Notes from the visit to the spare-parts distributor.

They keep goods in wheel-less racks and shift them with hand trucks. They want a jacking mobile robot with a rotating top: a driverless carrier that goes under a rack, lifts it, takes it to the picker, and can itself turn while the rack keeps its heading. With two sister sites we should plan on 300 a year.

The racks stay as they are: 1,200 mm square, on four corner legs with 1,000 mm clear between them both ways, and a flat steel underside 440 mm above the floor. A full rack is 1,000 kg, with its centre up to 150 mm off the middle and 1,200 mm above the floor.

What they ask for:
- rack feet at least 30 mm off the floor, within 8 s
- a quarter turn on the spot under a raised rack within 8 s
- 1.4 m/s with a full rack
- 5 hours' work on a charge, then recharging by itself within 2 hours
- no more than 350 kg empty, because of their goods lift
- a battery that one person can change where the robot stands.

The floor is dry indoor concrete. Its joints stand up to 5 mm proud. Code labels are already glued down for guidance, and have to be read from above. People walk the same aisles, so ISO 3691-4 applies; their safety officer asked specifically about somebody lying on the floor.

Cost aim: 12,000 dollars a robot, parts and labour. The maker is a sheet-metal and machining firm. There is no money for moulds or press dies, and only a small team of fitters, so whatever is built up should be built on a bench.

**Design reasoning**

**A circle inside four legs**

The racks settle the outside. Legs 1,000 mm apart leave a free circle of 1,000/√2 = 707 mm radius about the rack's middle, and the robot has to spin inside it. I draw the body's corners as arcs of 550 mm radius about the top's axis. A soft bumper at the rear brings the sweep to 610, which leaves 97 mm to a leg. The body is 750 wide and 1,050 long. A round body would need no corners, but to enter between the legs it could hardly exceed 900, and my battery ends 503 behind the axis.

Lowered, the load face is 418 high, 22 under the rack. A 60 mm stroke takes it to 478, so the feet rise 38.

From front to rear stand scanner, lift and battery. The drives sit beside the lift and the electrics on a deck above, round the turning disc.

**Six wheels on a bad floor**

Two driven wheels on the turning axis let the robot spin on the spot; four twin-wheel casters carry the ends. On a rigid frame a 5 mm joint would lift the drives off the floor. Springs on the drives fail differently: at full load I want 1.6 kN on each, and 3.2 kN of spring force exceeds the empty robot's 290 × 9.81 = 2.8 kN. It would stand on its drives alone.

So each side gets a rocker with a drive at its front end and a caster at its rear, and the front casters share a cross beam. The chassis stands on three pivots, and wheel load grows with payload. With 1,290 kg in the middle, the rear pivots take 385/605 of 12.7 kN, and each drive 148/368 of its side: 1.6 kN. Rockers and beam are 20 mm S355 plate with welded bosses, bored after welding, turning on 25 mm pins. Polyurethane buffers stop them at 3 degrees.

Starting at 0.5 m/s² takes 645 N, and rolling about 250 N, so 45 N m a wheel. A 2.39 N m servo through 20:1 at 94 % gives just that, and 120 N m at its peak. 3,000 rpm makes 1.57 m/s on 200 mm tyres. The worst drive wheel carries about 2.9 kN, against 6 kN for the gearbox and 6.9 for the tyre. A front caster reaches about 4.5 kN in a stop; a rear one, with the load toward its corner, would briefly see about 5.2 in a reverse stop at 1 m/s². That is 530 kg, 30 more than a 500 kg caster allows, so all four are rated at 600.

**Lifting off centre**

The lift raises the rack and some 70 kg of its own parts: 10.5 kN. A load 150 off centre adds 1.47 kN m. One central screw would leave that moment to the guides and stand where the floor camera belongs. A hydraulic scissor needs a pump and a valve that never creeps. Four motors would each want a drive, and one that lagged would tilt the rack. The cost aim decides: one motor, four Tr32 x 6 screws, and gears that can't lose step.

The screws stand at 240 × 320, so each is 200 from the centre. A 152-tooth wheel of module 2 meets 48-tooth gears exactly there, and turns on a large thin bearing round the camera. The worst screw takes 2.6 + 3.8 = 6.4 kN; over eight turns of bronze at 273 mm² each, that is 3 MPa. At 35 % thread efficiency the four screws want 10,500 × 0.006/(2π × 0.35) = 29 N m together, or 1 N m at the motor through 30:1, before gear losses. The same 750 W servo as on the wheels has 2.39. The thread's lead angle of 3.8 degrees holds the load by itself, and the motor has a brake too. Four hardened 25 mm shafts in bronze bushes take side loads.

**Turning without a cable**

On the lift plate sits a bought slewing ring, with outside teeth and its own small servo. A uniform rack has 240 kg m² of inertia, and 262 when off centre. At 0.4 rad/s² that is 105 N m of the 150 I allow. At 150, through 6:1, the reducer sees 25 N m of its 50. The ring maker's chart must still confirm the tilting moment.

The disc is 660 across and 10 thick, faced with rubber. Nothing electrical is on it, so it turns endlessly. A steel apron under its rim keeps the gap shut while it is up. The turn motor's leads hang in a loop that follows the lift.

**Plate, folds and no moulds**

At 300 a year without dies, I draw for laser, press brake, lathe and mill. The chassis is a 10 mm floor plate with 6 mm ribs, welded. The white hood is one folded sheet with four rolled cheeks welded in; a formed plastic shell would need a mould. In each lift plate, the seats for screws and shafts are bored in one set-up, because four screws and four shafts must agree. The upper deck is 8 mm aluminium: some 20 kg lighter than steel, and the heat sink for the servo drives.

The 48 V, 40 Ah battery slides out rearward. The isolator, the key switch that frees the wheels' brakes and the charging contacts hang on a panel under the deck, so the rear skirt carries only the bumper. Cables run in guides along both sides of the deck and reach the rockers in slack loops.

A safety scanner looks out through a slot across the nose, over about 230 degrees. From 1.57 m/s, braking at 1 m/s² takes 1.23 m, so its field reaches 1.8, or 2.6 for the gentler stops with a rack up. Reversing and spinning are held to 0.2 m/s at the bumper, and to 0.15 with a rack up. There are stop buttons at both ends.

Assembly starts with the welded chassis, then rockers and beam. The lift is built and levelled on a bench, set on four posts with shims, and bolted down. Battery tray, scanner, deck and covers follow, the disc last. Rockers, beam, deck and hood are built up on the bench too. With the hood off, a grease gun reaches nuts and bushes under the raised disc.

**What the brief gets**

- Fit under the rack: met, 22 mm above, 123 beside, 97 when spinning.
- Feet 30 mm up in 8 s: met, 38 mm; 60 mm at 10 mm/s takes 6 s.
- Quarter turn in 8 s: met. Under a rack, 0.15 m/s at 610 mm is 14 degrees/s, so 6.4 s, or 7 with ramps.
- 1,000 kg, 150 off centre: strength isn't shown until the ring maker's chart and the sum for the disc screws are in; stability is met only with limits on acceleration. The side of the pivot triangle is 158 mm from the axis. With the load offset straight toward it, the chassis leans onto a buffer at about 0.4 m/s² in a curve, and a straight safety stop at 1 m/s² would just reach the same limit. With the load 150 to the rear, the front casters lift at 1 m/s², which a safety stop in reverse would just reach. With any rack up, the controller therefore holds starts and safety stops to 0.5 m/s², curves to 0.1, speed to 1.4 m/s, and reversing and spinning to 0.15. A stop from 1.4 m/s then takes 1.96 m and 2.8 s, so the scanner's field reaches 2.6 of its 3, and the brakes close after 3 s; after 2 they would catch the robot still rolling at 0.4 m/s.
- 1.4 m/s: met by the drives, 1.57; the scanner's view past the rack's front legs at that speed is to be tested.
- 5 hours: 1,920 Wh at an estimated mean of 350 W is 5.5 h; to be tested.
- Recharge in 2 h: 40 Ah at 30 A is 1.3 h plus the taper; to be tested. To charge by itself the robot has contacts at the rear, but the station that meets them isn't in the model yet and has to be designed.
- 350 kg: estimated at 290; to be weighed.
- Battery change: met. Skirt off, three plugs, two screws, 20 kg by its two handles.
- Code labels: met, by a camera 100 mm above the floor.
- 5 mm joints: missed from a standstill. A square edge asks 0.48 of the front casters' load: 2.2 kN centred, 3.4 with the load forward, against 2.4 from the motors and less from the tyres' grip. Rolling across is to be tested. Stopped against one, the robot must back off and take a run, a routine that the controller still has to be given: 0.5 m/s gives 161 J, and lifting 7 kN by 5 mm takes 35.
- ISO 3691-4: missed on two points, the rest still to be assessed. The scan plane lies about 206 to 218 high, above the 200 mm lying test piece. The caster beam passes under the slot, and the little I could lower it would only graze the piece. The site's risk assessment can't cure that: the nose needs a second safety scanner, looking ahead about 150 high, whose place and price are open. And in reverse with a rack up, also when backing off from a joint, the bumper doesn't guard the rack: the rear legs stand 500 to 600 to each side and reach 600 behind the axis, the bumper only 375 and 585. Even at 0.15 m/s a leg could crush somebody against a wall, so the rear needs a safety scanner too, its place and price just as open.
- 12,000 dollars: not costed; parts and fitters' hours have to be priced before release, with both missing scanners. One lift motor, one servo size for three axes and no tooling serve it.

Other points stay open. If a rack bears only on the disc's rim, fully off centre, I estimate that the worst disc screw, as an M6, would see 14 kN in a safety stop, slightly over its proof load. So the disc has M8 screws: 1.8 times the section, but also stiffer, so the bending disc pulls harder on them; that force is still to be worked out, and their torque needs checking after such a stop. There is no hand crank, so a rack on a dead robot has to be lifted off. The distributor must be asked whether they have the means; if not, the lift needs a crank and a brake release.

The model that follows has neither the low scanner nor the rear one. That holds up its release, and so do the low scanner's trial on the lying piece, the ring maker's chart, the sum for the disc screws and the costing.

design.py (build123d, millimetres) builds the pieces and their assembly, and ends with product, the parts list, where each made piece names the folder of its shop programs. Its other words: bodies: what moves as one, the first standing still; joins: how the copies of a body hold; joints: a tree, each at 0 in the pose drawn; stops: copies that meet at the end of a range; couples: gears, screws, belts and cables; rolls: how it runs on the floor; cables: drawn only; order: each copy with the way it comes from, and how far; show: about six seconds of the product at work; along: threaded on before the wire is fixed; bends: pressed aside as the other moves; carries: the load of its use; yearly: how many are made in a year; spec: the ratings, loads, sizes and flows of such a product; drives: what moves each axis; tools: tool points with their payload. Part 1 of 4:

FILE: design.py
"""Jacking mobile robot with a rotating top, 1,000 kg. It faces -y; its left side is +x."""
import math

from build123d import *


UP, DOWN, LEFT, RIGHT, BACK, FRONT = (0, 0, 1), (0, 0, -1), (1, 0, 0), (-1, 0, 0), (0, 1, 0), (0, -1, 0)
SIDES = (1, -1)
QUARTERS = ((1, 1), (-1, 1), (-1, -1), (1, -1))
ON_BASE = (Align.CENTER, Align.CENTER, Align.MIN)
UNDER_TOP = (Align.CENTER, Align.CENTER, Align.MAX)
PITCH = {3: 0.5, 4: 0.7, 5: 0.8, 6: 1, 8: 1.25, 10: 1.5}  # ISO 261 coarse threads
CORE = {3: 2.5, 4: 3.3, 5: 4.2, 6: 5, 8: 6.8, 10: 8.5}  # tap drills
CLEAR = {3: 3.4, 4: 4.5, 5: 5.5, 6: 6.6, 8: 9, 10: 11}  # ISO 273 medium
SUNK_HEAD = 2.24  # ISO 10642 head, in screw diameters
WASHER_5 = (5.3, 10, 1)  # ISO 7089
LEAD_IN = 0.5


def corners(x, y, centre=(0, 0)):
    return [(centre[0] + sx * x, centre[1] + sy * y) for sx, sy in QUARTERS]


def polar(radius, angle, centre=(0, 0)):
    return (centre[0] + radius * math.cos(math.radians(angle)), centre[1] + radius * math.sin(math.radians(angle)))


def circle_of(diameter, count, start=0, centre=(0, 0)):
    return [polar(diameter / 2, start + 360 * k / count, centre) for k in range(count)]


def bearing_of(point):
    return math.degrees(math.atan2(point[1], point[0]))


def at(x, y, z, up=UP, across=None):
    """A place whose z axis points along up."""
    return Plane((x, y, z), x_dir=across or (BACK if up[0] else LEFT), z_dir=up).location


def on(places, points, z=0, up=UP):
    """The places of a hole pattern on each of several copies."""
    return [place * at(*point, z, up) for place in places for point in points]


def flat(place):
    return (place.position.X, place.position.Y)


HERE = [Location()]

# ---- Body: four flats on the turning circle
WIDTH, LENGTH, TURN_R = 750, 1050, 550
BLEND_R, CORNER_R = 160, 12
ARC_FROM, ARC_TO = 21, 42  # the turning circle's arc, from the long axis
SKIN, SKIN_R = 1.5, 2
GROUND, LEDGE_Z, DECK_Z, DECK_T, HOOD_TOP = 25, 197, 258, 8, 414
DECK_TOP = DECK_Z + DECK_T
SEAM = 0.5
COVER_HOLE = 5.5  # for M4: the play takes up what welding and rolling stray
PANEL_HALF, PANEL_SHORT, RELIEF = 133, 4, 12  # the hood's end flanges and the slits beside them
HOOD_SIDE = 401.5
HOOD_SCREW_Z, HOOD_SCREW_PITCH = 396, 54
STOP_Z, BUTTON_Z = 351, 90
STOP_HOLE, BUTTON_HOLE = 22.3, 25.2
ANTENNA_X, ANTENNA_Z, ANTENNA_HOLE = 108, 335, 12.2
RESET_X, RESET_Z = 112, 378  # the reset button, and opposite it the sounder
DISC_D, DISC_T, FACING_T, DISC_TOP, DISC_GAP = 660, 10, 2, 418, 3
DISC_Z = DISC_TOP - FACING_T - DISC_T
DISC_HOLES = circle_of(290, 8)
APRON_R, APRON_H, COLLAR_T, COLLAR_H = DISC_D / 2, 60, 2, 20  # rings under the disc and round the hood's opening
SEAL_H, SEAL_T, SEAL_SQUEEZE = 14, 1.4, 0.5  # the lip seal in the gap round the disc
FACING_HOLE = 18.5
SCANNER_Y, SCANNER_HOLE = -460, 96
LEDGE_SCREWS = [(s * x, y) for x, y in ((126, -516), (366, -378)) for s in SIDES]
WINDOW_ANGLE, WINDOW_HALF, WINDOW_Z, WINDOW_H = 30.5, 9, 120, 42
SLOT_END = -286

# ---- Chassis
FLOOR_T, RIB_T, FLOOR_INSET = 10, 6, 2
FLOOR_TOP = GROUND + FLOOR_T
WEB_X, WEB_FRONT, WEB_REAR = 184, -280, 470
BULKHEAD_Y, REAR_BULKHEAD_Y, OUTRIGGER_Z, CHORD = 244, 274, 85, 40
HAUNCH_Z, HAUNCH_X, HAUNCH_R = 165, 235, 40  # each outrigger rises to its web, inboard of the rocker arm
EYE_D, EYE_R, EYE_Z, EYE_ROOT, EYE_SLOT = 20, 22, 297, -220, 10  # four lifting eyes on the webs stand through the deck, clear of the disc
EYES_Y = (-325, WEB_REAR - EYE_R)
NOSE_RIB_X, NOSE_RIB_Y = 76, -455
TUBE, TUBE_WALL, TUBE_R = 30, 4, 8
TUBE_Y = (WEB_FRONT + TUBE / 2, REAR_BULKHEAD_Y + RIB_T + TUBE / 2, WEB_REAR - TUBE)
TUBE_HOLES = (-150, 150)
POST_W, POST_T = 40, 10
POST_X, POST_Y = WIDTH / 2 - SKIN - POST_T / 2, BULKHEAD_Y + POST_W / 2
POST_H = DECK_Z - FLOOR_TOP
COVER_SCREW_Y, COVER_SCREW_Z = 10, (60, 175)
LIFT_POST_D, LIFT_POST_SPIGOT, LIFT_POSTS_AT = 25, 20, corners(156, 220)
SHIM, BASE_WASHER, BASE_HOLE = (15, 21, 1), (10.5, 30, 2.5), 14  # shims level the lift's base on the welded posts, and wide holes centre it
CAMERA_HOLE, CASTER_HOLE, CASTER_NOTCH, PLUG_HOLE = 112, 170, 70, 63
PANE_D, PANE_T = 128, 3
WHEEL_NOTCH, DRIVE_WINDOW_X, MOTOR_WINDOW_Y, GEARBOX_WINDOW_Y = (292, 92), 200, (-290, -110), (-62, 50)
COVER_POST_AF, COVER_POST_STUD = 12, 9
COVER_POST_H = LEDGE_Z - SKIN - FLOOR_TOP

# ---- Running gear
WHEEL_D, WHEEL_W, TRACK, HUB_D, HUB_WEB, HUB_RIM = 200, 60, 660, 160, 14, 10
BAND_D, BAND_PRESS, HUB_SHOULDER = 170, 0.2, 3  # the tyre's steel band is pressed onto the hub, up to its shoulder
AXLE_Z = WHEEL_D / 2
GEARBOX_X, ARM_X, ARM_T = 247, 254, 20
# The chassis stands on the three pivots. Rated load: 1,000 kg with its centre within 150 of the disc's axis and 1,200 of the floor, on steps to 5.
# At that limit the front casters would lift at 1 m/s2, and with a centred load at 2.3; the drives start off at 0.5 and have 1.8 at their peak.
PIVOT_Y, PIVOT_Z, BEAM_Y, TILT = 220, 90, -385, 3
BOSS_D, BOSS_L, BOSS_X = 50, 90, 272
BUSH_BORE, BUSH_OD, BUSH_L, BUSH_FLANGE, BUSH_T = 25, 32, 25, 39, 3.5
BUSH_PRESS = 0.05  # s7 in H7
END_PLAY, PEDESTAL_T = 0.25, 19
PEDESTAL_IN = BOSS_L / 2 + BUSH_T + END_PLAY
PEDESTAL_OUT = PEDESTAL_IN + PEDESTAL_T
PEDESTAL_FOOT, PEDESTAL_FOOT_H, PEDESTAL_HALF, PEDESTAL_HOLE, PEDESTAL_CROWN = 48, 15, 24, 36, 26
PIVOT_H = PIVOT_Z - FLOOR_TOP
PIN_D = BUSH_BORE - 0.04  # f7
PIN_L = 2 * PEDESTAL_OUT + 0.2
NUT_D, NUT_PITCH, NUT_H, NUT_WASHER, NUT_THREAD = 20, 1, 9.6, 3, 15.5  # slotted lock nut M20 x 1
BUFFER_D, BUFFER_H, BUFFER_STUD = 20, 15, 10
NOSE_ARM, TAIL_ARM, BEAM_ARM = 148, 241, 60  # from the pivots to their buffers
HEEL, KEEL_Z = (9, 13), 44  # a heel's reach from its buffer, toward the pivot and away; the arms' edge under the boss
CREST_Z = 220  # the rocker arm's edge over the gearbox plate's rear end
CASTER_D, CASTER_H, CASTER_TRAIL, CASTER_TOP_T = 100, 130, 28, 6
CASTER_HOLES = corners(40, 30)
CASTER_PLATE, PLATE_T = (104, 100), 12
CASTER_PLATE_TOP = CASTER_H + PLATE_T
REAR_CASTER, FRONT_CASTER_X = (276, 368), 174
CASTERS_AT = [(s * REAR_CASTER[0], REAR_CASTER[1]) for s in SIDES] + [(s * FRONT_CASTER_X, BEAM_Y) for s in SIDES]
GEARBOX_H, GEARBOX_L, GEARBOX_W, GEARBOX_INPUT, GEARBOX_FACE, WHEEL_RATIO = 100, 110, 90, 118, 58, 20
GEARBOX_HOLES = corners(33, 38)
GEARBOX_TOP = AXLE_Z + GEARBOX_H / 2
WHEEL_PILOT, WHEEL_HOLES = 40, circle_of(60, 6)
HUB_RECESS = GEARBOX_X + GEARBOX_FACE - (TRACK - WHEEL_W) / 2
GUARD_HALF, GUARD_TOP, GUARD_CHAMFER, GUARD_W, GUARD_FOOT, GUARD_X = 107, 218, 60, 74, 24, 333
GUARD_HOLES = [(0, s * (GUARD_HALF + 15)) for s in SIDES]
# Servo motors: flange, length with brake and encoder, pilot, bolt circle, screw, shaft, its length, key
MOTOR_750 = (80, 160, 70, 90, 6, 19, 35, 6)
MOTOR_400 = (60, 145, 50, 70, 5, 14, 30, 5)
MOTOR_FLANGE_T, MOTOR_PLUGS, PLUG_RISE = 10, (52, 18), 10  # power and encoder plug, from the rear end

# ---- Lift
STROKE, OVERRUN, LIFT_T = 60, 2, 15  # the limit switches trip at the stroke's ends; the hard stops lie an overrun beyond
SPOT = 0.5  # the seats of shafts, bushes, nuts and ring are faced this deep
BASE_Z, BASE_HALF = 150, (181, 238)
BASE_TOP = BASE_Z + LIFT_T
SCREWS_AT, GUIDES_AT = corners(120, 160), corners(160, 90)
LIFT_MODULE, SUN_TEETH, GEAR_TEETH, LIFT_PINION_TEETH, LIFT_RATIO = 2, 152, 48, 24, 15
BACKLASH = 0.1  # off each gear's teeth
LIFT_PINION_AT = (0, -LIFT_MODULE * (SUN_TEETH + LIFT_PINION_TEETH) / 2)
GEAR_W, SUN_W = 24, 20
OUTPUT_PILOT, OUTPUT_HOLES, OUTPUT_D, OUTPUT_SHOULDER = 60, circle_of(70, 4, 45), 20, 22  # 80-frame planetary output
GEAR_TOP = BASE_TOP - OUTPUT_SHOULDER
GEAR_Z = GEAR_TOP - GEAR_W
SUN_Z = GEAR_Z + (GEAR_W - SUN_W) / 2
SUN_HOLES, SUN_HOLE_D = circle_of(210, 8), 56
KEEPERS, KEEPER = circle_of(140, 4, 22.5), (5.3, 20, 1.2)  # wide washers keep the bearing in the sun gear
SHAFT_SHORT = 0.5  # a shaft ends inside its hub, so that the washer clamps
KEY_L, KEY_6, KEY_8 = 20, (6, 6, 3.5, 2.8), (8, 7, 4, 3.3)  # DIN 6885: width, height, seat, hub keyway
LIFT_INPUT_Z, LIFT_INPUT_Y, PLANETARY = 110, 80, 80
SCREW_BEARING, SUN_BEARING = (25, 52, 15), (100, 125, 13)  # 7205 B, 6820
CLIP_52, CLIP_100 = (55, 2, 4.7, 6.7), (96.5, 3, 9, 9.6)  # DIN 472, DIN 471: groove, thickness, width, lugs
CLIP_PLAY = 0.15
HOUSING_SPIGOT, HOUSING_FLANGE, HOUSING_D, HOUSING_H, FLANGE_T = 62, 92, 64, 32, 10
HOUSING_HOLES = circle_of(78, 4)
BEARING_Z = BASE_TOP - 5
BEARING_TOP = BEARING_Z + 2 * SCREW_BEARING[2]
SPACER_D = 32
HUB_SPIGOT, HUB_FLANGE, HUB_BORE, SUN_HUB_HOLES = 106, 136, 90, circle_of(122, 4, 45)  # the floor camera stands in the hub's bore
SUN_BEARING_TOP = SUN_Z + SUN_BEARING[2]
TR_D, TR_LEAD, TR_ROOT, TR_NUT_BORE, TR_NUT_ROOT, TR_TIP, TR_FLANK = 32, 6, 25, 26, 33, 2, 15  # ISO 2904 Tr32 x 6
RING_H, RING_STEP = 35, 5
RING_Z = DISC_Z - RING_H - RING_STEP
PLATE_TOP = RING_Z + SPOT
PLATE_Z = PLATE_TOP - LIFT_T
FLANGE_Z, GUIDE_Z = PLATE_Z + SPOT, BASE_TOP - SPOT
LIFT_NUT_D, LIFT_NUT_FLANGE, LIFT_NUT_T, LIFT_NUT_THREAD, SPIGOT_H = 48, 74, 12, 48, 8
LIFT_NUT_HOLES = circle_of(60, 4)
WASHER_D, WASHER_T = 40, 6
HEADROOM = DISC_Z - OVERRUN - 3
SCREW_TOP = HEADROOM - WASHER_T
NUT_FLOOR = SCREW_TOP - STROKE - OVERRUN  # the recess's floor and the end washer are the upper stop
NUT_Z = NUT_FLOOR - LIFT_NUT_THREAD
THREAD_Z, RUN_OUT = NUT_Z - TR_LEAD, 14
SLEEVE_D, SLEEVE_WALL, SLEEVE_L, SLEEVE_SEAT = 45, 1.5, 76, 8  # it hangs from the nut, and covers the greased thread over the whole stroke
NIPPLE_DROP, NIPPLE_TAP = 36, 7.5  # grease nipples DIN 71412 A M6, below the flanges of nuts and bushes
GREASE_NIPPLE_D = 6  # thread, major diameter
GREASE_NIPPLE_DEEP = 5.5  # length of the thread
GREASE_NIPPLE_AF = 7  # hexagon, across flats
GREASE_NIPPLE_BODY = 3  # height of the hexagon
GREASE_NIPPLE_ANGLE = 0  # the head's lean from the thread's axis
GREASE_NIPPLE_Z = 3  # height at which the head's axis leaves the thread's
GREASE_NIPPLE_OUT = 0  # along the head's axis to its foot
GREASE_NIPPLE_HEAD = 6.5  # diameter of the head's bead, which the coupler grips
GUIDE_D, GUIDE_FOOT_D, GUIDE_SPIGOT, GUIDE_TOP = 25, 30, 20, HEADROOM
GUIDE_BUSH_D, GUIDE_BUSH_BARREL, GUIDE_BUSH_FLANGE, GUIDE_BUSH_DROP = 36, 40, 58, 60
GUIDE_PLAY, GUIDE_FLOAT = 0.1, 0.4  # each bush finds its shaft before its screws are tightened
GUIDE_BUSH_HOLES = circle_of(47, 3)
MOTOR_NOTCH = (56, 142)
BASE_WINDOW = (93, 200, 40)  # x, length, width
LIMIT_X, LIMIT_Z, LIMIT_W, SENSOR_D, SENSOR_L, SENSOR_GAP = 125, 245, 44, 12, 62, 2
LIMIT_FLAG_X, BRACKET_T, BRACKET_R, FOOT = 147, 3, 3, 35
PADDLE, LIMIT_SLOT = 16, 6  # each switch looks at one edge of the paddle, and is set in a slot
LIMITS_Z = (LIMIT_Z - PADDLE / 2, LIMIT_Z + PADDLE / 2 + STROKE)
LIMIT_HOLES = [(LIMIT_X + 25, s * 12) for s in SIDES]
LIMIT_FLAG_HOLES = [(LIMIT_FLAG_X + 25, y) for y in (-24, -6)]

# ---- Turntable
TURN_MODULE, RING_TEETH, TURN_PINION_TEETH, TURN_RATIO = 3, 108, 18, 64
TURN_PINION_AT = (0, TURN_MODULE * (RING_TEETH + TURN_PINION_TEETH) / 2)
RING_BORE, RING_PILOT, RING_RACE, RING_SEAT, RING_TEETH_H = 166, 180, 257, 260, 26
RING_HOLES, RING_COUNTERBORE = circle_of(216, 8, 22.5), 9
RING_THREAD = 20  # the outer ring's holes are drilled clear above it, so that the disc's screws stretch as the disc bends
REDUCER_L = 90
HOME_AT, HOME_FLAG = (-62, 226), (18, 8)
# The leads of turn motor and home switch hang in one loop, between a clip under the lift plate and one on the rear bulkhead
LOOP_Z, LOOP_ENDS = 88, ((60, 253, 288), (170, 215))  # its lowest point; x, y, z of the moving clip and x, z of the fixed one
P_CLIP_D = 13  # diameter of the cable, pipe or hose that it holds
P_CLIP_W = 12  # width of the steel band
P_CLIP_T = 0.8  # thickness of the band
P_CLIP_LINER = 1.5  # thickness of the rubber under the band
P_CLIP_BEND = 1.5  # inner radius of the upper leg's bend
P_CLIP_HOLE = 5.3  # screw hole
P_CLIP_HX = 14.0  # from the bundle's axis to the screw
P_CLIP_END = 20.0  # from the bundle's axis to the legs' end
P_CLIP_RUN = 6.21  # straight rubber on the lower leg
P_CLIP_ARC = 290  # how far the rubber goes round the loop
P_CLIP_WIDE = 14.4  # width over the rubber
CLIP_RISE, CLIP_LEGS = P_CLIP_D / 2 + P_CLIP_LINER + P_CLIP_T, 2 * P_CLIP_T + 0.2
ANCHOR_X, ANCHOR_W, ANCHOR_FOOT = 55, 36, 52
ANCHOR_Y = LOOP_ENDS[0][1] + CLIP_RISE + BRACKET_T
ANCHOR_HOLES = [(ANCHOR_X + s * 9, 226) for s in SIDES]

# ---- Battery, sensors and electrics
BATTERY, BATTERY_Y, TRAY_T = (300, 220, 160), 393, 2  # it slides out rearward, under the strap and the rear panel
STRAP_Y, STRAP_W, STRAP_FOOT = -25, 100, 28
PAD, PAD_SQUEEZE = (200, 30, 6), 1.5
STRAP_H = BATTERY[2] + PAD[2] - PAD_SQUEEZE
BATTERY_HOLES = corners(BATTERY[0] / 2 + 20, 30, (0, STRAP_Y))
BATTERY_EAR, BATTERY_EAR_X, BATTERY_EAR_Z, CLINCH_D = (26, 3, 36), 165, 24, 8.7
BATTERY_GRIP, BATTERY_GRIP_Z = (110, 35, 50), 110
BATTERY_POLES = (-100, 100, 128)  # plus, minus, and the management board's CAN
BATTERY_POLE_Z, BATTERY_PLUG = 70, (18, 26, 18)
# The rear panel hangs from the deck and carries all that is wired; the rear skirt has windows for it
REAR_PANEL, REAR_FLANGE, REAR_PANEL_Z = (136, 58), 88, 225  # half width and drop, the flange's half width, the height of its fittings
SWITCH_X, SWITCH_HOLE, SWITCH_WINDOW, ISOLATOR_BOX = 112, 22.3, 32, (44, 44, 26)
CHARGE_BLOCK, CHARGE_HOLES = (144, 44, 10), corners(65, 14)
CONTACT, CONTACT_X, CONTACT_HOLES, CONTACT_LUG = (48, 30, 8), 32, [(s * 17, 0) for s in SIDES], (0, -5)
LUG_WINDOW, PANEL_WINDOW = (18, 28), (28, 32)
BUMPER_Z, BUMPER, BUMPER_RAIL, BUMPER_END = 60, (60, 60), (8, 30), 412  # depth and height of pad and rail
BUMPER_SCREW_X, BUMPER_ANGLES, BUMPER_PLUG_X, BUMPER_PLUG = 100, (24, 40), -128, (12, 14)
CAMERA, CAMERA_LENS, READ_DISTANCE, CAMERA_HOLES = (60, 60, 36), 8, 100, corners(22, 22)  # it sees 120 x 80 of the floor
CAMERA_Z, CAMERA_WINDOW = READ_DISTANCE + CAMERA_LENS, 50
CAMERA_HAT = (68, 64, 26)  # half span, width, foot
CAMERA_FEET = corners(CAMERA_HAT[0] + 17, 18)
SCANNER, SCANNER_Z, SCANNER_BACK = (84, 84, 50), 140, 4
SCANNER_HOLES = corners(30, 28, (0, SCANNER_BACK))
SCANNER_HAT = (60, 40, 28)
SCANNER_FEET = corners(SCANNER_HAT[0] + 19, 11, (0, -18))
SERVICE_R, SERVICE_T, SERVICE_HALF = 530, 1, (88, 23)  # the panel's back, and the recess
SERVICE_HOLES, SERVICE_FOOT_W, SERVICE_FEET = corners(79, 13), 23, [(s * 60, -16) for s in SIDES]
SOCKET_X, SOCKET_SCREWS, SOCKET_CUT = (-50, 0, 50), 25, (19.3, 11)  # D-sub 9 cut-outs
HOOD_BRACKET_W, ANGLE_T, FOOT_SLOT = 74, 4, 3
SKIRT_SCREW_X, SKIRT_SCREW_DROP, SKIRT_BRACKET_FEET = 83, 20, [(s * 54, 24) for s in SIDES]
HOOD_BRACKET_FEET = [(s * 22, 24) for s in SIDES]
DECK_OPENING = (200, -246, REAR_BULKHEAD_Y)
GROMMET_HOLE, GROMMETS_AT = 40, [(232, -100), (-232, -100), (312, -248), (-116, 494), (152, 486)]
LANE_X, LANE_Y, LANE_Z, LANE_PITCH = 354, -275, 340, 8  # the harness runs along both sides, and across the front under the disc's apron
LOOM_W, LOOM_WINDOW, LOOM_FEET = 30, (19, 43), [(0, 14), (0, 27)]
# Boxes on the deck: size, fixing holes, plugs on the lid
DRIVE = ((80, 126, 30), [(0, s * 69) for s in SIDES], [(0, y) for y in (-44, -22, 0, 26, 48)] + [(24, 10)])
COMPUTER = ((170, 120, 36), corners(92, 45), [(x, 40) for x in (-66, -40, -14, 12, 38, 64)])
CONVERTER = ((140, 96, 38), [(s * 77, 0) for s in SIDES], [(-50, 0), (-50, -24), (50, -24)])
RADIO = ((90, 60, 26), [(s * 52, 0) for s in SIDES], [(-28, 14), (28, 14), (0, -14)])
INERTIAL = ((44, 40, 24), [(s * 29, 0) for s in SIDES], [(0, 0)])
SAFETY = ((110, 70, 32), [(s * 62, 0) for s in SIDES], [(x, y) for y in (18, -18) for x in (-42, -21, 0, 21, 42)])
FUSE = ((84, 34, 30), [(s * 49, 0) for s in SIDES], [(x, 0) for x in (-30, 30, 10, -10)])  # out, in, a 10 A tap for the converter, a 40 A tap for charging
CHARGE_RELAY = ((52, 52, 34), [(s * 33, 0) for s in SIDES], [(-12, 10), (12, 10), (0, -14)])
CONTACTOR = ((58, 58, 46), [(s * 36, 0) for s in SIDES], [(-13, 8), (13, 8), (0, -16)])
EAR_T, PLUG = 4, (14, 10)
BUS_BASE, BUS_BAR, BUS_Y, BUS_SINK = (190, 70, 17), (160, 20, 8), 17, 2
BUS_THREAD = 9.5
LUG_BARREL, LUG_H, LUG_T = 13, 16, 1.5
BUS_BASE_HOLES = [(s * 88, 0) for s in SIDES]
BUS_FIXINGS, BUS_TERMINALS = [(s * 73, 0) for s in SIDES], [(19 * k, 0) for k in range(-3, 4)]
BOARD, BOARD_R, BOARD_RISE = (180, 110, 1.6), 3, 10
BOARD_HOLES = corners(85, 50) + [(0, s * 50) for s in SIDES]
BOARD_PLUGS = {"supply": (72, 47), "drive 3": (52, 47), "drive 1": (32, 47), "home": (14, 47),
               "limit 1": (-14, 47), "limit 2": (-30, 47), "drive 2": (-48, 47), "drive 4": (-68, 47),
               "battery": (72, -47), "release": (54, -47), "charge": (36, -47), "safety": (17, -47),
               "button": (-14, -47), "service": (-32, -47), "inertial": (-51, -47), "computer": (-68, -47), "computer supply": (-76, -22)}


# ---- Outlines of the turned pieces: (diameter, z) from bottom to top; a third number is a chamfer
C = LEAD_IN
PIN_OUTSIDE = [(34, -5, C), (34, 0, C), (PIN_D, 0), (PIN_D, PIN_L, C), (NUT_D - 2, PIN_L), (NUT_D - 2, PIN_L + 2.5),
               (NUT_D, PIN_L + 2.5), (NUT_D, PIN_L + NUT_THREAD, 1)]
BOSS_OUTSIDE = [(BOSS_D, -BOSS_L / 2, 1), (BOSS_D, BOSS_L / 2, 1)]
BOSS_INSIDE = [(BUSH_OD, -BOSS_L / 2, C), (BUSH_OD, BOSS_L / 2, C)]
LIFT_POST_H = BASE_Z - SHIM[2] - FLOOR_TOP
LIFT_POST_OUTSIDE = [(LIFT_POST_SPIGOT - 0.3, 2 - FLOOR_T, 1), (LIFT_POST_SPIGOT - 0.3, 0), (LIFT_POST_D, 0, C), (LIFT_POST_D, LIFT_POST_H, C)]
HUB_OUTSIDE = [(HUB_D + 2 * HUB_SHOULDER, -HUB_SHOULDER, C), (HUB_D + 2 * HUB_SHOULDER, 0, C), (HUB_D + BAND_PRESS, 0), (HUB_D + BAND_PRESS, WHEEL_W, 1)]
HUB_INSIDE = [(HUB_D - 2 * HUB_RIM, -HUB_SHOULDER, 1), (HUB_D - 2 * HUB_RIM, HUB_RECESS), (WHEEL_PILOT, HUB_RECESS, C),
              (WHEEL_PILOT, HUB_RECESS + HUB_WEB, C), (HUB_D - 2 * HUB_RIM, HUB_RECESS + HUB_WEB, 3), (HUB_D - 2 * HUB_RIM, WHEEL_W, 1)]
CLIP_Z = BEARING_TOP - BASE_TOP
HOUSING_OUTSIDE = [(HOUSING_SPIGOT - 0.04, -LIFT_T + 1, 1), (HOUSING_SPIGOT - 0.04, 0), (HOUSING_FLANGE, 0, C), (HOUSING_FLANGE, FLANGE_T, C),
                   (HOUSING_D, FLANGE_T), (HOUSING_D, HOUSING_H, C)]
HOUSING_INSIDE = [(45, -LIFT_T + 1), (45, BEARING_Z - BASE_TOP), (SCREW_BEARING[1], BEARING_Z - BASE_TOP), (SCREW_BEARING[1], HOUSING_H, 1)]
HOUSING_GROOVE = (CLIP_52[0], CLIP_Z, CLIP_Z + CLIP_52[1] + CLIP_PLAY)
SPACER_OUTSIDE = [(SPACER_D, 0, C), (SPACER_D, BEARING_Z - GEAR_TOP, C)]
SPACER_INSIDE = [(SCREW_BEARING[0] + 0.25, 0), (SCREW_BEARING[0] + 0.25, BEARING_Z - GEAR_TOP)]
# The lift screw's origin is its bearing shoulder
SEAT_Z = GEAR_Z + SHAFT_SHORT - BEARING_TOP
SEAT_D, JOURNAL_D = SCREW_BEARING[0] - 0.02, SCREW_BEARING[0] + 0.01  # g6, k6
SCREW_OUTSIDE = [(NUT_D, SEAT_Z - NUT_THREAD, 1), (NUT_D, SEAT_Z - 2.5), (NUT_D - 2, SEAT_Z - 2.5), (NUT_D - 2, SEAT_Z), (SEAT_D, SEAT_Z, C),
                 (SEAT_D, BEARING_Z - BEARING_TOP - 1), (JOURNAL_D, BEARING_Z - BEARING_TOP), (JOURNAL_D, 0), (TR_D, 0, C),
                 (TR_D, THREAD_Z - RUN_OUT - BEARING_TOP), (TR_ROOT - 0.4, THREAD_Z - RUN_OUT - BEARING_TOP), (TR_ROOT - 0.4, THREAD_Z - BEARING_TOP),
                 (TR_D, THREAD_Z - BEARING_TOP), (TR_D, SCREW_TOP - BEARING_TOP, 3.75)]
NUT_RECESS = WASHER_D + 1.5
NUT_END, SLEEVE_BORE = NUT_Z - FLANGE_Z, SLEEVE_D - 2 * SLEEVE_WALL
LIFT_NUT_OUTSIDE = [(SLEEVE_BORE - 0.2, NUT_END, C), (SLEEVE_BORE - 0.2, NUT_END + SLEEVE_SEAT), (LIFT_NUT_D, NUT_END + SLEEVE_SEAT, C), (LIFT_NUT_D, -LIFT_NUT_T),
                    (LIFT_NUT_FLANGE, -LIFT_NUT_T, C), (LIFT_NUT_FLANGE, 0, C), (LIFT_NUT_D - 0.1, 0), (LIFT_NUT_D - 0.1, SPIGOT_H, 1)]
LIFT_NUT_INSIDE = [(TR_NUT_BORE, NUT_END), (TR_NUT_BORE, NUT_FLOOR - FLANGE_Z), (NUT_RECESS, NUT_FLOOR - FLANGE_Z), (NUT_RECESS, SPIGOT_H, C)]
WASHER_OUTSIDE = [(WASHER_D, 0, C), (WASHER_D, WASHER_T, C)]
WASHER_INSIDE = [(CLEAR[8], 0), (CLEAR[8], WASHER_T - (8 * SUNK_HEAD - CLEAR[8]) / 2), (8 * SUNK_HEAD, WASHER_T)]
GUIDE_STEP = FLANGE_Z - GUIDE_BUSH_DROP - OVERRUN - GUIDE_Z  # the lower stop, which the bush lands on
GUIDE_OUTSIDE = [(GUIDE_SPIGOT - 0.02, BASE_Z + SHAFT_SHORT - GUIDE_Z, 1), (GUIDE_SPIGOT - 0.02, 0), (GUIDE_FOOT_D, 0, C), (GUIDE_FOOT_D, GUIDE_STEP, C),
                 (GUIDE_D - GUIDE_PLAY, GUIDE_STEP), (GUIDE_D - GUIDE_PLAY, GUIDE_TOP - GUIDE_Z, 1.5)]
GUIDE_BUSH_OUTSIDE = [(GUIDE_BUSH_BARREL, -GUIDE_BUSH_DROP, 1), (GUIDE_BUSH_BARREL, -FLANGE_T), (GUIDE_BUSH_FLANGE, -FLANGE_T, C), (GUIDE_BUSH_FLANGE, 0, C),
                      (GUIDE_BUSH_D - GUIDE_FLOAT, 0), (GUIDE_BUSH_D - GUIDE_FLOAT, LIFT_T - 1, 1)]
GUIDE_BUSH_INSIDE = [(GUIDE_D, -GUIDE_BUSH_DROP, C), (GUIDE_D, LIFT_T - 1, C)]
GREASE_GROOVE = (GUIDE_D + 2, -NIPPLE_DROP - 4, 4 - NIPPLE_DROP)
HUB_END = SUN_Z - 9 - BASE_TOP
SUN_HUB_OUTSIDE = [(SUN_BEARING[0] - 0.02, HUB_END, 1), (SUN_BEARING[0] - 0.02, SUN_BEARING_TOP - BASE_TOP), (HUB_SPIGOT - 0.1, SUN_BEARING_TOP - BASE_TOP, C),
                   (HUB_SPIGOT - 0.1, 0), (HUB_FLANGE, 0, C), (HUB_FLANGE, FLANGE_T, C)]
SUN_HUB_INSIDE = [(HUB_BORE, HUB_END, 1), (HUB_BORE, FLANGE_T, 1)]
SUN_HUB_GROOVE = (CLIP_100[0], SUN_Z - BASE_TOP - CLIP_100[1] - CLIP_PLAY, SUN_Z - BASE_TOP)
SUN_INSIDE = [(SUN_BEARING[1] - 0.01, 0, C), (SUN_BEARING[1] - 0.01, SUN_BEARING[2]), (SUN_BEARING[1] - 6, SUN_BEARING[2]), (SUN_BEARING[1] - 6, SUN_W)]  # M7 seat
COVER_POST_OUTSIDE = [(6, -COVER_POST_STUD, 0.6), (6, -2), (4.5, -2), (4.5, 0)]


# ---- Sketches and features that several pieces share

def outline(*points):
    """A closed sketch through (x, y) or (x, y, corner radius)."""
    with BuildSketch() as sketch:
        with BuildLine():
            FilletPolyline(*[p[:2] for p in points], radius=[p[2] if len(p) > 2 else 0 for p in points], close=True)
        make_face()
    return sketch.sketch


def mirrored(*points):
    """An outline's right half, and its left half after it."""
    return [*points, *[(-p[0], *p[1:]) for p in reversed(points) if p[0]]]


def folded(points, t, r):
    """The section of a bent sheet: the points run along one face, and the metal lies to their left."""
    ways = [(Vector(*b) - Vector(*a)).normalized() for a, b in zip(points, points[1:])]
    near, far = [], []
    for k, point in enumerate(points):
        before, after = ways[max(k - 1, 0)], ways[min(k, len(ways) - 1)]
        mitre = Vector(-before.Y - after.Y, before.X + after.X) * (t / (1 + before.dot(after)))
        turn = before.cross(after).Z
        radii = (0, 0) if abs(turn) < 1e-9 else (r + t, r) if turn > 0 else (r, r + t)
        near.append((*point, radii[0]))
        far.append((point[0] + mitre.X, point[1] + mitre.Y, radii[1]))
    return outline(*near, *reversed(far))


def hat(half, height, foot, t, r):
    """A top-hat section that stands on y = 0; half and height are its inside sizes."""
    return folded([(-half - foot, 0), (-half, 0), (-half, height), (half, height), (half, 0), (half + foot, 0)], t, r)


def plan(inset=0, corner=CORNER_R):
    """The body's outline from above. Without a corner radius the arcs meet the sides in an edge."""
    radius = TURN_R - inset
    (sin_a, cos_a), (sin_b, cos_b) = [(math.sin(math.radians(a)), math.cos(math.radians(a))) for a in (ARC_FROM, ARC_TO)]
    end, side = LENGTH / 2 - inset, WIDTH / 2 - inset
    start, finish = (radius * sin_a, radius * cos_a), (radius * sin_b, radius * cos_b)
    with BuildSketch() as sketch:
        with BuildLine():
            FilletPolyline((0, end), ((radius - end * cos_a) / sin_a, end), start, radius=BLEND_R - inset)
            RadiusArc(start, finish, radius)
            shoulder = [finish, (side, (radius - side * sin_b) / cos_b), (side, 0)]
            if corner:
                FilletPolyline(*shoulder, radius=corner - inset)
            else:
                Polyline(*shoulder)
            mirror(about=Plane.XZ)
            mirror(about=Plane.YZ)
        make_face()
    return sketch.sketch


def holes(points, d, z=None, depth=None, up=UP):
    """Holes along z: through all, or down from z."""
    with Locations(*[at(*p, z or 0, up) for p in points]):
        if depth:
            Cylinder(d / 2, depth, align=UNDER_TOP, mode=Mode.SUBTRACT)
        else:
            Hole(d / 2)


def blind_thread(place, size, depth):
    """A tapped hole down from a place, with the tap drill's run-out."""
    with Locations(place):
        Cylinder(size / 2, depth, align=UNDER_TOP, mode=Mode.SUBTRACT)
        Cylinder(CORE[size] / 2, depth + 3 * PITCH[size], align=UNDER_TOP, mode=Mode.SUBTRACT)


def seats(points, d, z, up=UP):
    """Through bores with a lead-in at the face z."""
    holes(points, d)
    with Locations(*[at(*p, z, up) for p in points]):
        Cone(d / 2, d / 2 + LEAD_IN, LEAD_IN, align=UNDER_TOP, mode=Mode.SUBTRACT)


def chamfered(points, ends):
    """A turned outline with its chamfers drawn out; the end faces run toward the diameter ends."""
    run = [(ends, points[0][1]), *points, (ends, points[-1][1])]
    out = []
    for before, (d, z, *size), after in zip(run, run[1:], run[2:]):
        for other in (before, after) if size else ():
            way = Vector((other[0] - d) / 2, other[1] - z).normalized()
            out.append((d + 2 * way.X * size[0], z + way.Y * size[0]))
        if not size:
            out.append((d, z))
    return out


def turned(outside, inside=None):
    """Half the section of a turned piece, to be revolved about z."""
    bore = chamfered(inside, math.hypot(WIDTH, LENGTH)) if inside else [(0, outside[0][1]), (0, outside[-1][1])]
    with BuildSketch(Plane.XZ) as sketch:
        Polygon(*[(d / 2, z) for d, z in chamfered(outside, 0) + bore[::-1]], align=None)
    return sketch.sketch


def band(inner, outer, z0, z1):
    return turned([(outer, z0), (outer, z1)], [(inner, z0), (inner, z1)])


def tip_d(module, teeth):
    return module * (teeth + 2)


def gear(module, teeth):
    """Involute teeth of 20 degrees, one of them centred on +x."""
    pitch_r = module * teeth / 2
    base, tip, root = pitch_r * math.cos(math.radians(20)), pitch_r + module, pitch_r - 1.25 * module

    def involute(r):
        angle = math.acos(base / r)
        return math.degrees(math.tan(angle) - angle)

    def half(r):
        return math.degrees((math.pi * module / 2 - BACKLASH) / 2 / pitch_r) + involute(pitch_r) - involute(max(r, base))

    foot = max(base, root)
    edges = []
    for k in range(teeth):
        mid = 360 * k / teeth
        for way in SIDES:
            edges.append(Edge.make_three_point_arc(*[polar(r, mid + way * half(r)) for r in (foot, (foot + tip) / 2, tip)]))
            if foot > root:
                edges.append(Edge.make_line(*[polar(r, mid + way * half(foot)) for r in (root, foot)]))
        edges.append(Edge.make_three_point_arc(*[polar(tip, mid + a * half(tip)) for a in (-1, 0, 1)]))
        edges.append(Edge.make_three_point_arc(*[polar(root, mid + a) for a in (half(root), 180 / teeth, 360 / teeth - half(root))]))
    with BuildSketch() as sketch:
        make_face(edges)
    return sketch.sketch


def mesh_angle(wheel_teeth, teeth, place):
    """How far a gear at that place is turned to mesh with the central wheel."""
    phase = ((wheel_teeth + teeth) * bearing_of(place) / 360 + teeth / 2 - 0.5) % 1
    return (phase - round(phase - 0.01)) * 360 / teeth


def trapezoid_groove(root_d, crest_d, z):
    """One turn of the Tr32 x 6 groove, which starts on +x at z."""
    mouth = crest_d / 2 + math.copysign(0.5, crest_d - root_d)
    wide = TR_TIP / 2 + abs(mouth - root_d / 2) * math.tan(math.radians(TR_FLANK))
    with BuildPart() as groove:
        with BuildLine() as path:
            Helix(TR_LEAD, TR_LEAD, root_d / 2, center=(0, 0, z))
        with BuildSketch(Plane.XZ):
            Polygon((root_d / 2, z - TR_TIP / 2), (mouth, z - wide), (mouth, z + wide), (root_d / 2, z + TR_TIP / 2), align=None)
        sweep(path=path.line, is_frenet=True)
    return groove.part


def keyseat(d, key, z):
    """The sketch of a DIN 6885 keyseat on a shaft's +x side, at its floor."""
    with BuildSketch(Plane.YZ.offset(d / 2 - key[2])) as sketch:
        with Locations((0, z)):
            SlotOverall(KEY_L, key[0], rotation=90)
    return sketch.sketch


def keyed_gear(module, teeth, bore, key):
    with BuildPart() as part:
        extrude(gear(module, teeth), GEAR_W)
        seats([(0, 0)], bore, GEAR_W)
        seats([(0, 0)], bore, 0, DOWN)
        Box(bore / 2 + key[3], key[0], GEAR_W, align=(Align.MIN, Align.CENTER, Align.MIN), mode=Mode.SUBTRACT)
    return part.part


# ---- Places

def across(x, y, z, side):
    """A place on the running gear: z points out to that side, y to the rear."""
    return at(side * x, y, z, (side, 0, 0), (0, 0, -side))


def key_place(d, key, z):
    return at(d / 2 - key[2], 0, z, LEFT, UP)


def spun(point, z, angle=0):
    return Location((*point, z), (0, 0, angle))


WEBS = [at(x, 0, 0, LEFT) for x in (WEB_X, -WEB_X - RIB_T)]
NOSE_RIBS = [at(x, 0, 0, LEFT) for x in (NOSE_RIB_X, -NOSE_RIB_X - RIB_T)]
TUBES = [at(0, y, DECK_Z - TUBE / 2) for y in TUBE_Y]
SIDE_POSTS = [at(*p, FLOOR_TOP) for p in corners(POST_X, POST_Y)]
DECK_HOLES = [(x, y) for y in TUBE_Y for x in TUBE_HOLES] + corners(POST_X, POST_Y)
PIVOTS = [at(s * BOSS_X, PIVOT_Y, PIVOT_Z, (s, 0, 0), (0, s, 0)) for s in SIDES] + [at(0, BEAM_Y, PIVOT_Z, FRONT)]  # y is up
PEDESTALS = [p * Pos(0, -PIVOT_H, z) for p in PIVOTS for z in (-PEDESTAL_OUT, PEDESTAL_IN)]
PEDESTAL_SCREWS = [p * at(s * PEDESTAL_HOLE, PEDESTAL_FOOT_H, PEDESTAL_T / 2, BACK) for p in PEDESTALS for s in SIDES]
BUFFERS_AT = [(s * ARM_X, PIVOT_Y + arm) for s in SIDES for arm in (TAIL_ARM, -NOSE_ARM)] + [(s * BEAM_ARM, BEAM_Y) for s in SIDES]
CASTERS = [at(*p, CASTER_H) for p in CASTERS_AT]
GEARBOXES = [across(GEARBOX_X, 0, AXLE_Z, s) for s in SIDES]
GEARBOX_PLATES = [at(s * GEARBOX_X, 0, GEARBOX_TOP) for s in SIDES]
WHEELS = [across((TRACK - WHEEL_W) / 2, 0, AXLE_Z, s) for s in SIDES]
GUARDS = [spun((s * GUARD_X, 0), FLOOR_TOP, 90 - 90 * s) for s in SIDES]
LIFT_GEARBOX, TURN_REDUCER = at(*LIFT_PINION_AT, BASE_TOP), at(*TURN_PINION_AT, PLATE_Z)
# A motor's origin is its flange; the shaft points along z and the plugs lie on its +y side
MOTORS = [at(s * GEARBOX_X, -GEARBOX_INPUT, AXLE_Z, BACK, RIGHT) for s in SIDES] + [LIFT_GEARBOX * at(0, LIFT_INPUT_Y, LIFT_INPUT_Z, FRONT)]
TURN_MOTOR = TURN_REDUCER * spun((0, 0), -REDUCER_L, -90)
HOUSINGS = [at(*p, BASE_TOP) for p in SCREWS_AT]
JACKS = [spun(p, 0, 180 * (p[0] < 0) + mesh_angle(SUN_TEETH, GEAR_TEETH, p)) for p in SCREWS_AT]
LIFT_NUTS = [spun(p, FLANGE_Z, 180 * (p[0] < 0)) for p in SCREWS_AT]
GUIDE_BUSHES = [spun(p, FLANGE_Z, bearing_of(p)) for p in GUIDES_AT]
# The nipples face outward: with the hood off, a grease gun reaches them under the raised disc
NUT_NIPPLE, BUSH_NIPPLE = [at(d / 2, 0, -NIPPLE_DROP, LEFT) for d in (LIFT_NUT_D, GUIDE_BUSH_BARREL)]
NIPPLES = [nut * NUT_NIPPLE for nut in LIFT_NUTS] + [bush * BUSH_NIPPLE for bush in GUIDE_BUSHES]
LOOP_CLIPS = [at(LOOP_ENDS[0][0], ANCHOR_Y - BRACKET_T, LOOP_ENDS[0][2], FRONT, RIGHT), at(LOOP_ENDS[1][0], REAR_BULKHEAD_Y, LOOP_ENDS[1][1], FRONT, RIGHT)]
CLIP_HOLES = on(LOOP_CLIPS, [(P_CLIP_HX, 0)])
# The planetary outputs: z runs out along the shaft from the mounting face
OUTPUTS = [LIFT_GEARBOX * Rot(0, 0, mesh_angle(SUN_TEETH, LIFT_PINION_TEETH, LIFT_PINION_AT)) * at(0, 0, 0, DOWN),
           TURN_REDUCER * Rot(0, 0, mesh_angle(RING_TEETH, TURN_PINION_TEETH, TURN_PINION_AT))]
END_WASHERS = ([j * Pos(0, 0, SCREW_TOP) for j in JACKS] + [at(*p, BASE_Z, DOWN) for p in GUIDES_AT]
               + [o * Pos(0, 0, OUTPUT_SHOULDER + GEAR_W) for o in OUTPUTS])
LOCK_WASHERS = [p * Pos(0, 0, PIN_L - PEDESTAL_OUT) for p in PIVOTS] + [j * at(0, 0, GEAR_Z, DOWN) for j in JACKS]
# Inductive switches: the origin is the sensing face. Each has the far face of its panel, from there, and the panel's thickness
SENSORS = [at(LIMIT_FLAG_X - SENSOR_GAP, 0, z, LEFT) for z in LIMITS_Z] + [at(*HOME_AT, DISC_Z - HOME_FLAG[1] - SENSOR_GAP)]
SENSOR_PANELS = 2 * [(LIMIT_X + SENSOR_GAP - LIMIT_FLAG_X, BRACKET_T)] + [(PLATE_Z - SENSORS[2].position.Z, LIFT_T)]
SENSOR_NUTS = [s * n for s, (z, t) in zip(SENSORS, SENSOR_PANELS) for n in (at(0, 0, z + t), at(0, 0, z, DOWN))]
BATTERY_BAY = at(0, BATTERY_Y, FLOOR_TOP)
BATTERY_EARS = [at(s * BATTERY_EAR_X, BATTERY[1] / 2, BATTERY_EAR_Z, BACK) for s in SIDES]  # on the rear face of the tray's tabs
SCANNER_FOOT = at(0, SCANNER_Y, FLOOR_TOP)
SERVICE_FOOT = Rot(0, 0, WINDOW_ANGLE + 180) * at(0, SERVICE_R, FLOOR_TOP)  # y points outward
SERVICE_PANEL = Rot(0, 0, WINDOW_ANGLE) * at(0, -SERVICE_R, WINDOW_Z, FRONT)
SOCKET_HOLES = [(x + s * SOCKET_SCREWS / 2, 0) for x in SOCKET_X for s in SIDES]
CHEEKS = [at(0, 0, (DECK_TOP + HOOD_TOP - SKIN) / 2, (0, 0, sx * sy), (sx, 0, 0)) for sx, sy in QUARTERS]
HOOD_BRACKETS = ([spun((s * HOOD_SCREW_PITCH, w * (LENGTH / 2 - SKIN)), DECK_TOP, 90 + 90 * w) for w in (-1, 1) for s in SIDES]
                 + [spun((s * (WIDTH / 2 - SKIN), 0), DECK_TOP, 90 * s) for s in SIDES])  # y points inward
SKIRT_BRACKET = at(0, LENGTH / 2 - SKIN, DECK_Z, DOWN)
SKIRT_SCREWS = [SKIRT_BRACKET * at(s * SKIRT_SCREW_X, -SKIN, SKIRT_SCREW_DROP, FRONT) for s in SIDES]
ANGLE_WASHERS = on(HOOD_BRACKETS, HOOD_BRACKET_FEET, ANGLE_T) + on([SKIRT_BRACKET], SKIRT_BRACKET_FEET, ANGLE_T)
HOOD_SCREWS = [b * at(s * HOOD_SCREW_PITCH / 2, -SKIN, HOOD_SCREW_Z - DECK_TOP, FRONT) for b in HOOD_BRACKETS for s in SIDES]
COVER_SCREWS = [at(s * WIDTH / 2, y, z, (s, 0, 0)) for s in SIDES for z in COVER_SCREW_Z
                for y in (-POST_Y - COVER_SCREW_Y, COVER_SCREW_Y - POST_Y, POST_Y - COVER_SCREW_Y, POST_Y + COVER_SCREW_Y)]


def rear_face(x, z):
    return at(x, LENGTH / 2, z, BACK)


STOPS = [at(0, -LENGTH / 2, STOP_Z, FRONT), rear_face(0, STOP_Z)]
POWER_BUTTON = at(0, -LENGTH / 2, BUTTON_Z, FRONT)
ANTENNAS = [rear_face(s * ANTENNA_X, ANTENNA_Z) for s in SIDES]
RESET, SOUNDER = [rear_face(s * RESET_X, RESET_Z) for s in SIDES]
ISOLATOR, CHARGER, RELEASE = [rear_face(x, REAR_PANEL_Z) * Pos(0, 0, -SKIN) for x in (-SWITCH_X, 0, SWITCH_X)]
CONTACTS = [CHARGER * Pos(s * CONTACT_X, 0, CHARGE_BLOCK[2]) for s in SIDES]  # minus, plus
CONTACT_LUGS = [contact * at(*CONTACT_LUG, 0, DOWN, RIGHT) for contact in CONTACTS]  # each lies on its contact's copper
# The bumper's screws and plug, on the skirt's outside; z points inward
BUMPER_HOLES = ([at(s * BUMPER_SCREW_X, LENGTH / 2, BUMPER_Z, FRONT) for s in SIDES]
                + [Rot(0, 0, s * angle) * at(0, TURN_R, BUMPER_Z, FRONT) for angle in BUMPER_ANGLES for s in SIDES])
BUMPER_SOCKET = at(BUMPER_PLUG_X, LENGTH / 2, BUMPER_Z, FRONT)
# Drives of the left wheel, the right wheel, the turntable and the lift
DRIVES = [spun((s * 298, -135), DECK_TOP, 180) for s in SIDES] + [at(s * 298, 135, DECK_TOP) for s in SIDES]
COMPUTER_AT, INERTIAL_AT, BOARD_AT = at(-105, -420, DECK_TOP), at(-30, -320, DECK_TOP), at(105, -420, DECK_TOP)
FUSE_AT, CONTACTOR_AT, BUS_AT = at(-190, 395, DECK_TOP), at(-190, 335, DECK_TOP), at(0, 372, DECK_TOP)
CONVERTER_AT, RADIO_AT = at(215, 360, DECK_TOP), at(0, 448, DECK_TOP)

SAFETY_AT, CHARGE_RELAY_AT = at(-290, -345, DECK_TOP), at(-295, 395, DECK_TOP)
BOXES = [*[(DRIVE, d) for d in DRIVES], (COMPUTER, COMPUTER_AT), (INERTIAL, INERTIAL_AT), (FUSE, FUSE_AT), (CONTACTOR, CONTACTOR_AT),
         (CONVERTER, CONVERTER_AT), (RADIO, RADIO_AT), (SAFETY, SAFETY_AT), (CHARGE_RELAY, CHARGE_RELAY_AT)]
BOX_SCREWS = [s for box, place in BOXES for s in on([place], box[1], EAR_T)]
LOOM_GUIDES = ([spun((s * LANE_X, y), DECK_TOP, turn) for s in SIDES for y, turn in ((-215, 0), (45, 0), (215, 180))]
               + [spun((x, LANE_Y), DECK_TOP, 90) for x in (-240, -70, 110)])
BUS_BARS = [BUS_AT * Pos(0, s * BUS_Y, BUS_BASE[2] - BUS_SINK) for s in SIDES]  # plus, minus
PLUS_LUGS, MINUS_LUGS = on(BUS_BARS[:1], BUS_TERMINALS[:5], BUS_BAR[2]), [BUS_BARS[1] * spun(p, BUS_BAR[2], 180) for p in BUS_TERMINALS]
LUGS = PLUS_LUGS + MINUS_LUGS + CONTACT_LUGS

# Tapped holes of the large plates, by screw size
FLOOR_TAPS = {10: [flat(s) for s in PEDESTAL_SCREWS],
              6: BUFFERS_AT + LEDGE_SCREWS + [flat(s) for s in on([BATTERY_BAY], BATTERY_HOLES)],
              5: [flat(s) for s in on(GUARDS, GUARD_HOLES) + on([SCANNER_FOOT], SCANNER_FEET) + on([SERVICE_FOOT], SERVICE_FEET)] + CAMERA_FEET}
DECK_TAPS = {5: [flat(s) for s in ANGLE_WASHERS + on([BUS_AT], BUS_BASE_HOLES)],
             4: [flat(s) for s in BOX_SCREWS + on(LOOM_GUIDES, LOOM_FEET)], 3: [flat(s) for s in on([BOARD_AT], BOARD_HOLES)]}
BASE_TAPS = {6: [flat(s) for s in on(HOUSINGS, HOUSING_HOLES)] + SUN_HUB_HOLES, 5: LIMIT_HOLES}
BASE_BORES, BASE_SPOT = {HOUSING_SPIGOT: SCREWS_AT, OUTPUT_PILOT: [LIFT_PINION_AT], GUIDE_SPIGOT: GUIDES_AT}, GUIDE_FOOT_D + 4
BASE_DRILLS = {CLEAR[6]: [flat(s) for s in on([LIFT_GEARBOX], OUTPUT_HOLES)]}
PLATE_TAPS = {8: RING_HOLES, 5: LIMIT_FLAG_HOLES + ANCHOR_HOLES}
PLATE_BORES = {LIFT_NUT_D: SCREWS_AT, GUIDE_BUSH_D: GUIDES_AT, OUTPUT_PILOT: [TURN_PINION_AT]}
PLATE_SPOTS = {LIFT_NUT_FLANGE + 2: SCREWS_AT, GUIDE_BUSH_FLANGE + 2: GUIDES_AT}
PLATE_DRILLS = {CLEAR[6]: [flat(s) for s in on(LIFT_NUTS, LIFT_NUT_HOLES) + on([TURN_REDUCER], OUTPUT_HOLES)],
                CLEAR[5]: [flat(s) for s in on(GUIDE_BUSHES, GUIDE_BUSH_HOLES)], SENSOR_D + 0.5: [HOME_AT]}


# ---- Chassis: one MAG weldment

def make_floor_plate():
    with BuildPart() as part:
        with BuildSketch():
            add(plan(FLOOR_INSET))
            with Locations(*[(s * WIDTH / 2, 0) for s in SIDES]):
                RectangleRounded(WIDTH - 2 * WHEEL_NOTCH[0], 2 * WHEEL_NOTCH[1], 18, mode=Mode.SUBTRACT)
            for s in SIDES:  # motors and gearboxes dip into these when the rockers tilt
                add(window(*sorted((s * DRIVE_WINDOW_X, s * WHEEL_NOTCH[0])), *MOTOR_WINDOW_Y, 12), mode=Mode.SUBTRACT)
                add(window(*sorted((s * DRIVE_WINDOW_X, s * WIDTH)), *GEARBOX_WINDOW_Y, 6), mode=Mode.SUBTRACT)
            with Locations(*CASTERS_AT):
                Circle(CASTER_HOLE / 2, mode=Mode.SUBTRACT)
            with Locations(*[spun(p, 0, bearing_of(p)) for p in CASTERS_AT[:2]]):
                Rectangle(CASTER_HOLE, CASTER_NOTCH, align=(Align.MIN, Align.CENTER), mode=Mode.SUBTRACT)
            with Locations(*LIFT_POSTS_AT):
                Circle(LIFT_POST_SPIGOT / 2, mode=Mode.SUBTRACT)
            Circle(CAMERA_HOLE / 2, mode=Mode.SUBTRACT)
            with Locations(*SCREWS_AT):  # a socket reaches the lift screws' lock nuts from below, once the plugs are out
                Circle(PLUG_HOLE / 2, mode=Mode.SUBTRACT)
            with Locations((0, BATTERY_Y)):  # closed by the battery tray
                RectangleRounded(BATTERY[0] - CHORD, BATTERY[1] - 2 * CHORD, 20, mode=Mode.SUBTRACT)
        extrude(amount=FLOOR_T)
        for size, points in FLOOR_TAPS.items():
            holes(points, size)
    return part.part


def window(x0, x1, y0, y1, r=20):
    return outline((x0, y0, r), (x1, y0, r), (x1, y1, r), (x0, y1, r))


def make_web():
    low, high = FLOOR_TOP + CHORD, DECK_Z - CHORD
    (front, rear), top, under = EYES_Y, EYE_Z + EYE_R, DECK_Z + DECK_T / 2
    with BuildPart() as part:
        with BuildSketch():
            add(outline((WEB_FRONT, FLOOR_TOP), (WEB_REAR, FLOOR_TOP), (WEB_REAR, top, 20), (rear - EYE_R, top, 20), (rear - EYE_R, DECK_Z), (EYE_ROOT, DECK_Z),
                        (front + EYE_R, top, 40), (front - EYE_R, top, 20), (front - EYE_R, under, 3), (WEB_FRONT, under, 3)))
            for y0, y1 in ((CHORD - BULKHEAD_Y, -CHORD / 2), (CHORD / 2, REAR_BULKHEAD_Y - CHORD), (REAR_BULKHEAD_Y + CHORD, WEB_REAR - CHORD)):
                add(window(y0, y1, low, high), mode=Mode.SUBTRACT)
            with Locations((REAR_BULKHEAD_Y + RIB_T / 2, FLOOR_TOP)):  # it straddles the rear bulkhead
                Rectangle(RIB_T + 0.3, 2 * (HAUNCH_Z - FLOOR_TOP) + 0.4, mode=Mode.SUBTRACT)
        extrude(amount=RIB_T)
        holes([(y, EYE_Z) for y in EYES_Y], EYE_D)
    return part.part


def make_front_bulkhead():
    low, high = FLOOR_TOP + CHORD, DECK_Z - CHORD
    with BuildPart() as part:
        with BuildSketch():
            add(outline(*mirrored((WEB_X, FLOOR_TOP), (WEB_X, DECK_Z))))
            add(window(20 - NOSE_RIB_X, NOSE_RIB_X - 20, low, high), mode=Mode.SUBTRACT)
            for x in (NOSE_RIB_X + 26, 26 - WEB_X):
                add(window(x, x + WEB_X - NOSE_RIB_X - 52, low, high), mode=Mode.SUBTRACT)
        extrude(amount=RIB_T)
    return part.part


def make_rear_bulkhead():
    end = POST_X - POST_T / 2  # its low ends reach under the rockers and stiffen the floor at their pedestals
    with BuildPart() as part:
        with BuildSketch():
            add(outline(*mirrored((end, FLOOR_TOP), (end, OUTRIGGER_Z), (HAUNCH_X, OUTRIGGER_Z, HAUNCH_R), (WEB_X + 2 * RIB_T, HAUNCH_Z),
                                  (WEB_X, HAUNCH_Z), (WEB_X, DECK_Z))))
            add(window(CHORD - WEB_X, WEB_X - CHORD, FLOOR_TOP + 2 * CHORD, DECK_Z - CHORD), mode=Mode.SUBTRACT)
        extrude(amount=RIB_T)
        holes([(CLIP_HOLES[1].position.X, CLIP_HOLES[1].position.Z)], 5)
    return part.part


def make_nose_rib():
    root, top = -BULKHEAD_Y - RIB_T, DECK_Z - TUBE
    with BuildPart() as part:
        extrude(outline((NOSE_RIB_Y, FLOOR_TOP), (root, FLOOR_TOP), (root, top), (WEB_FRONT + 4, top), (WEB_FRONT + 4, 180, 20),
                        (BEAM_Y + 25, 74, 20), (NOSE_RIB_Y, 60, 5)), RIB_T)
        holes([(root - 42, 90)], 44)
    return part.part


def make_cross_tube():
    with BuildPart() as part:
        with BuildSketch(Plane.YZ):
            RectangleRounded(TUBE, TUBE, TUBE_R)
            RectangleRounded(TUBE - 2 * TUBE_WALL, TUBE - 2 * TUBE_WALL, TUBE_R - TUBE_WALL, mode=Mode.SUBTRACT)
        extrude(amount=WEB_X, both=True)
        holes([(x, 0) for x in TUBE_HOLES], 4, TUBE / 2, TUBE / 2)
    return part.part


def make_side_post():
    with BuildPart() as part:
        Box(POST_T, POST_W, POST_H, align=ON_BASE)
        blind_thread(at(0, 0, POST_H), 4, 11)
        with Locations(*[at(0, s * COVER_SCREW_Y, z - FLOOR_TOP, LEFT) for s in SIDES for z in COVER_SCREW_Z]):
            Hole(4 / 2)
    return part.part


def make_lift_post():
    with BuildPart() as part:
        revolve(turned(LIFT_POST_OUTSIDE), Axis.Z)
        blind_thread(at(0, 0, LIFT_POST_H), 10, 20)
    return part.part


# ---- Rockers, caster beam and wheels

def heel_z(arm):
    """The height of a heel that lands on its buffer at full tilt."""
    tilt = math.radians(TILT)
    return round(PIVOT_Z - (PIVOT_Z - FLOOR_TOP - BUFFER_H) * math.cos(tilt) + (arm + BUFFER_D / 2) * math.sin(tilt), 1)
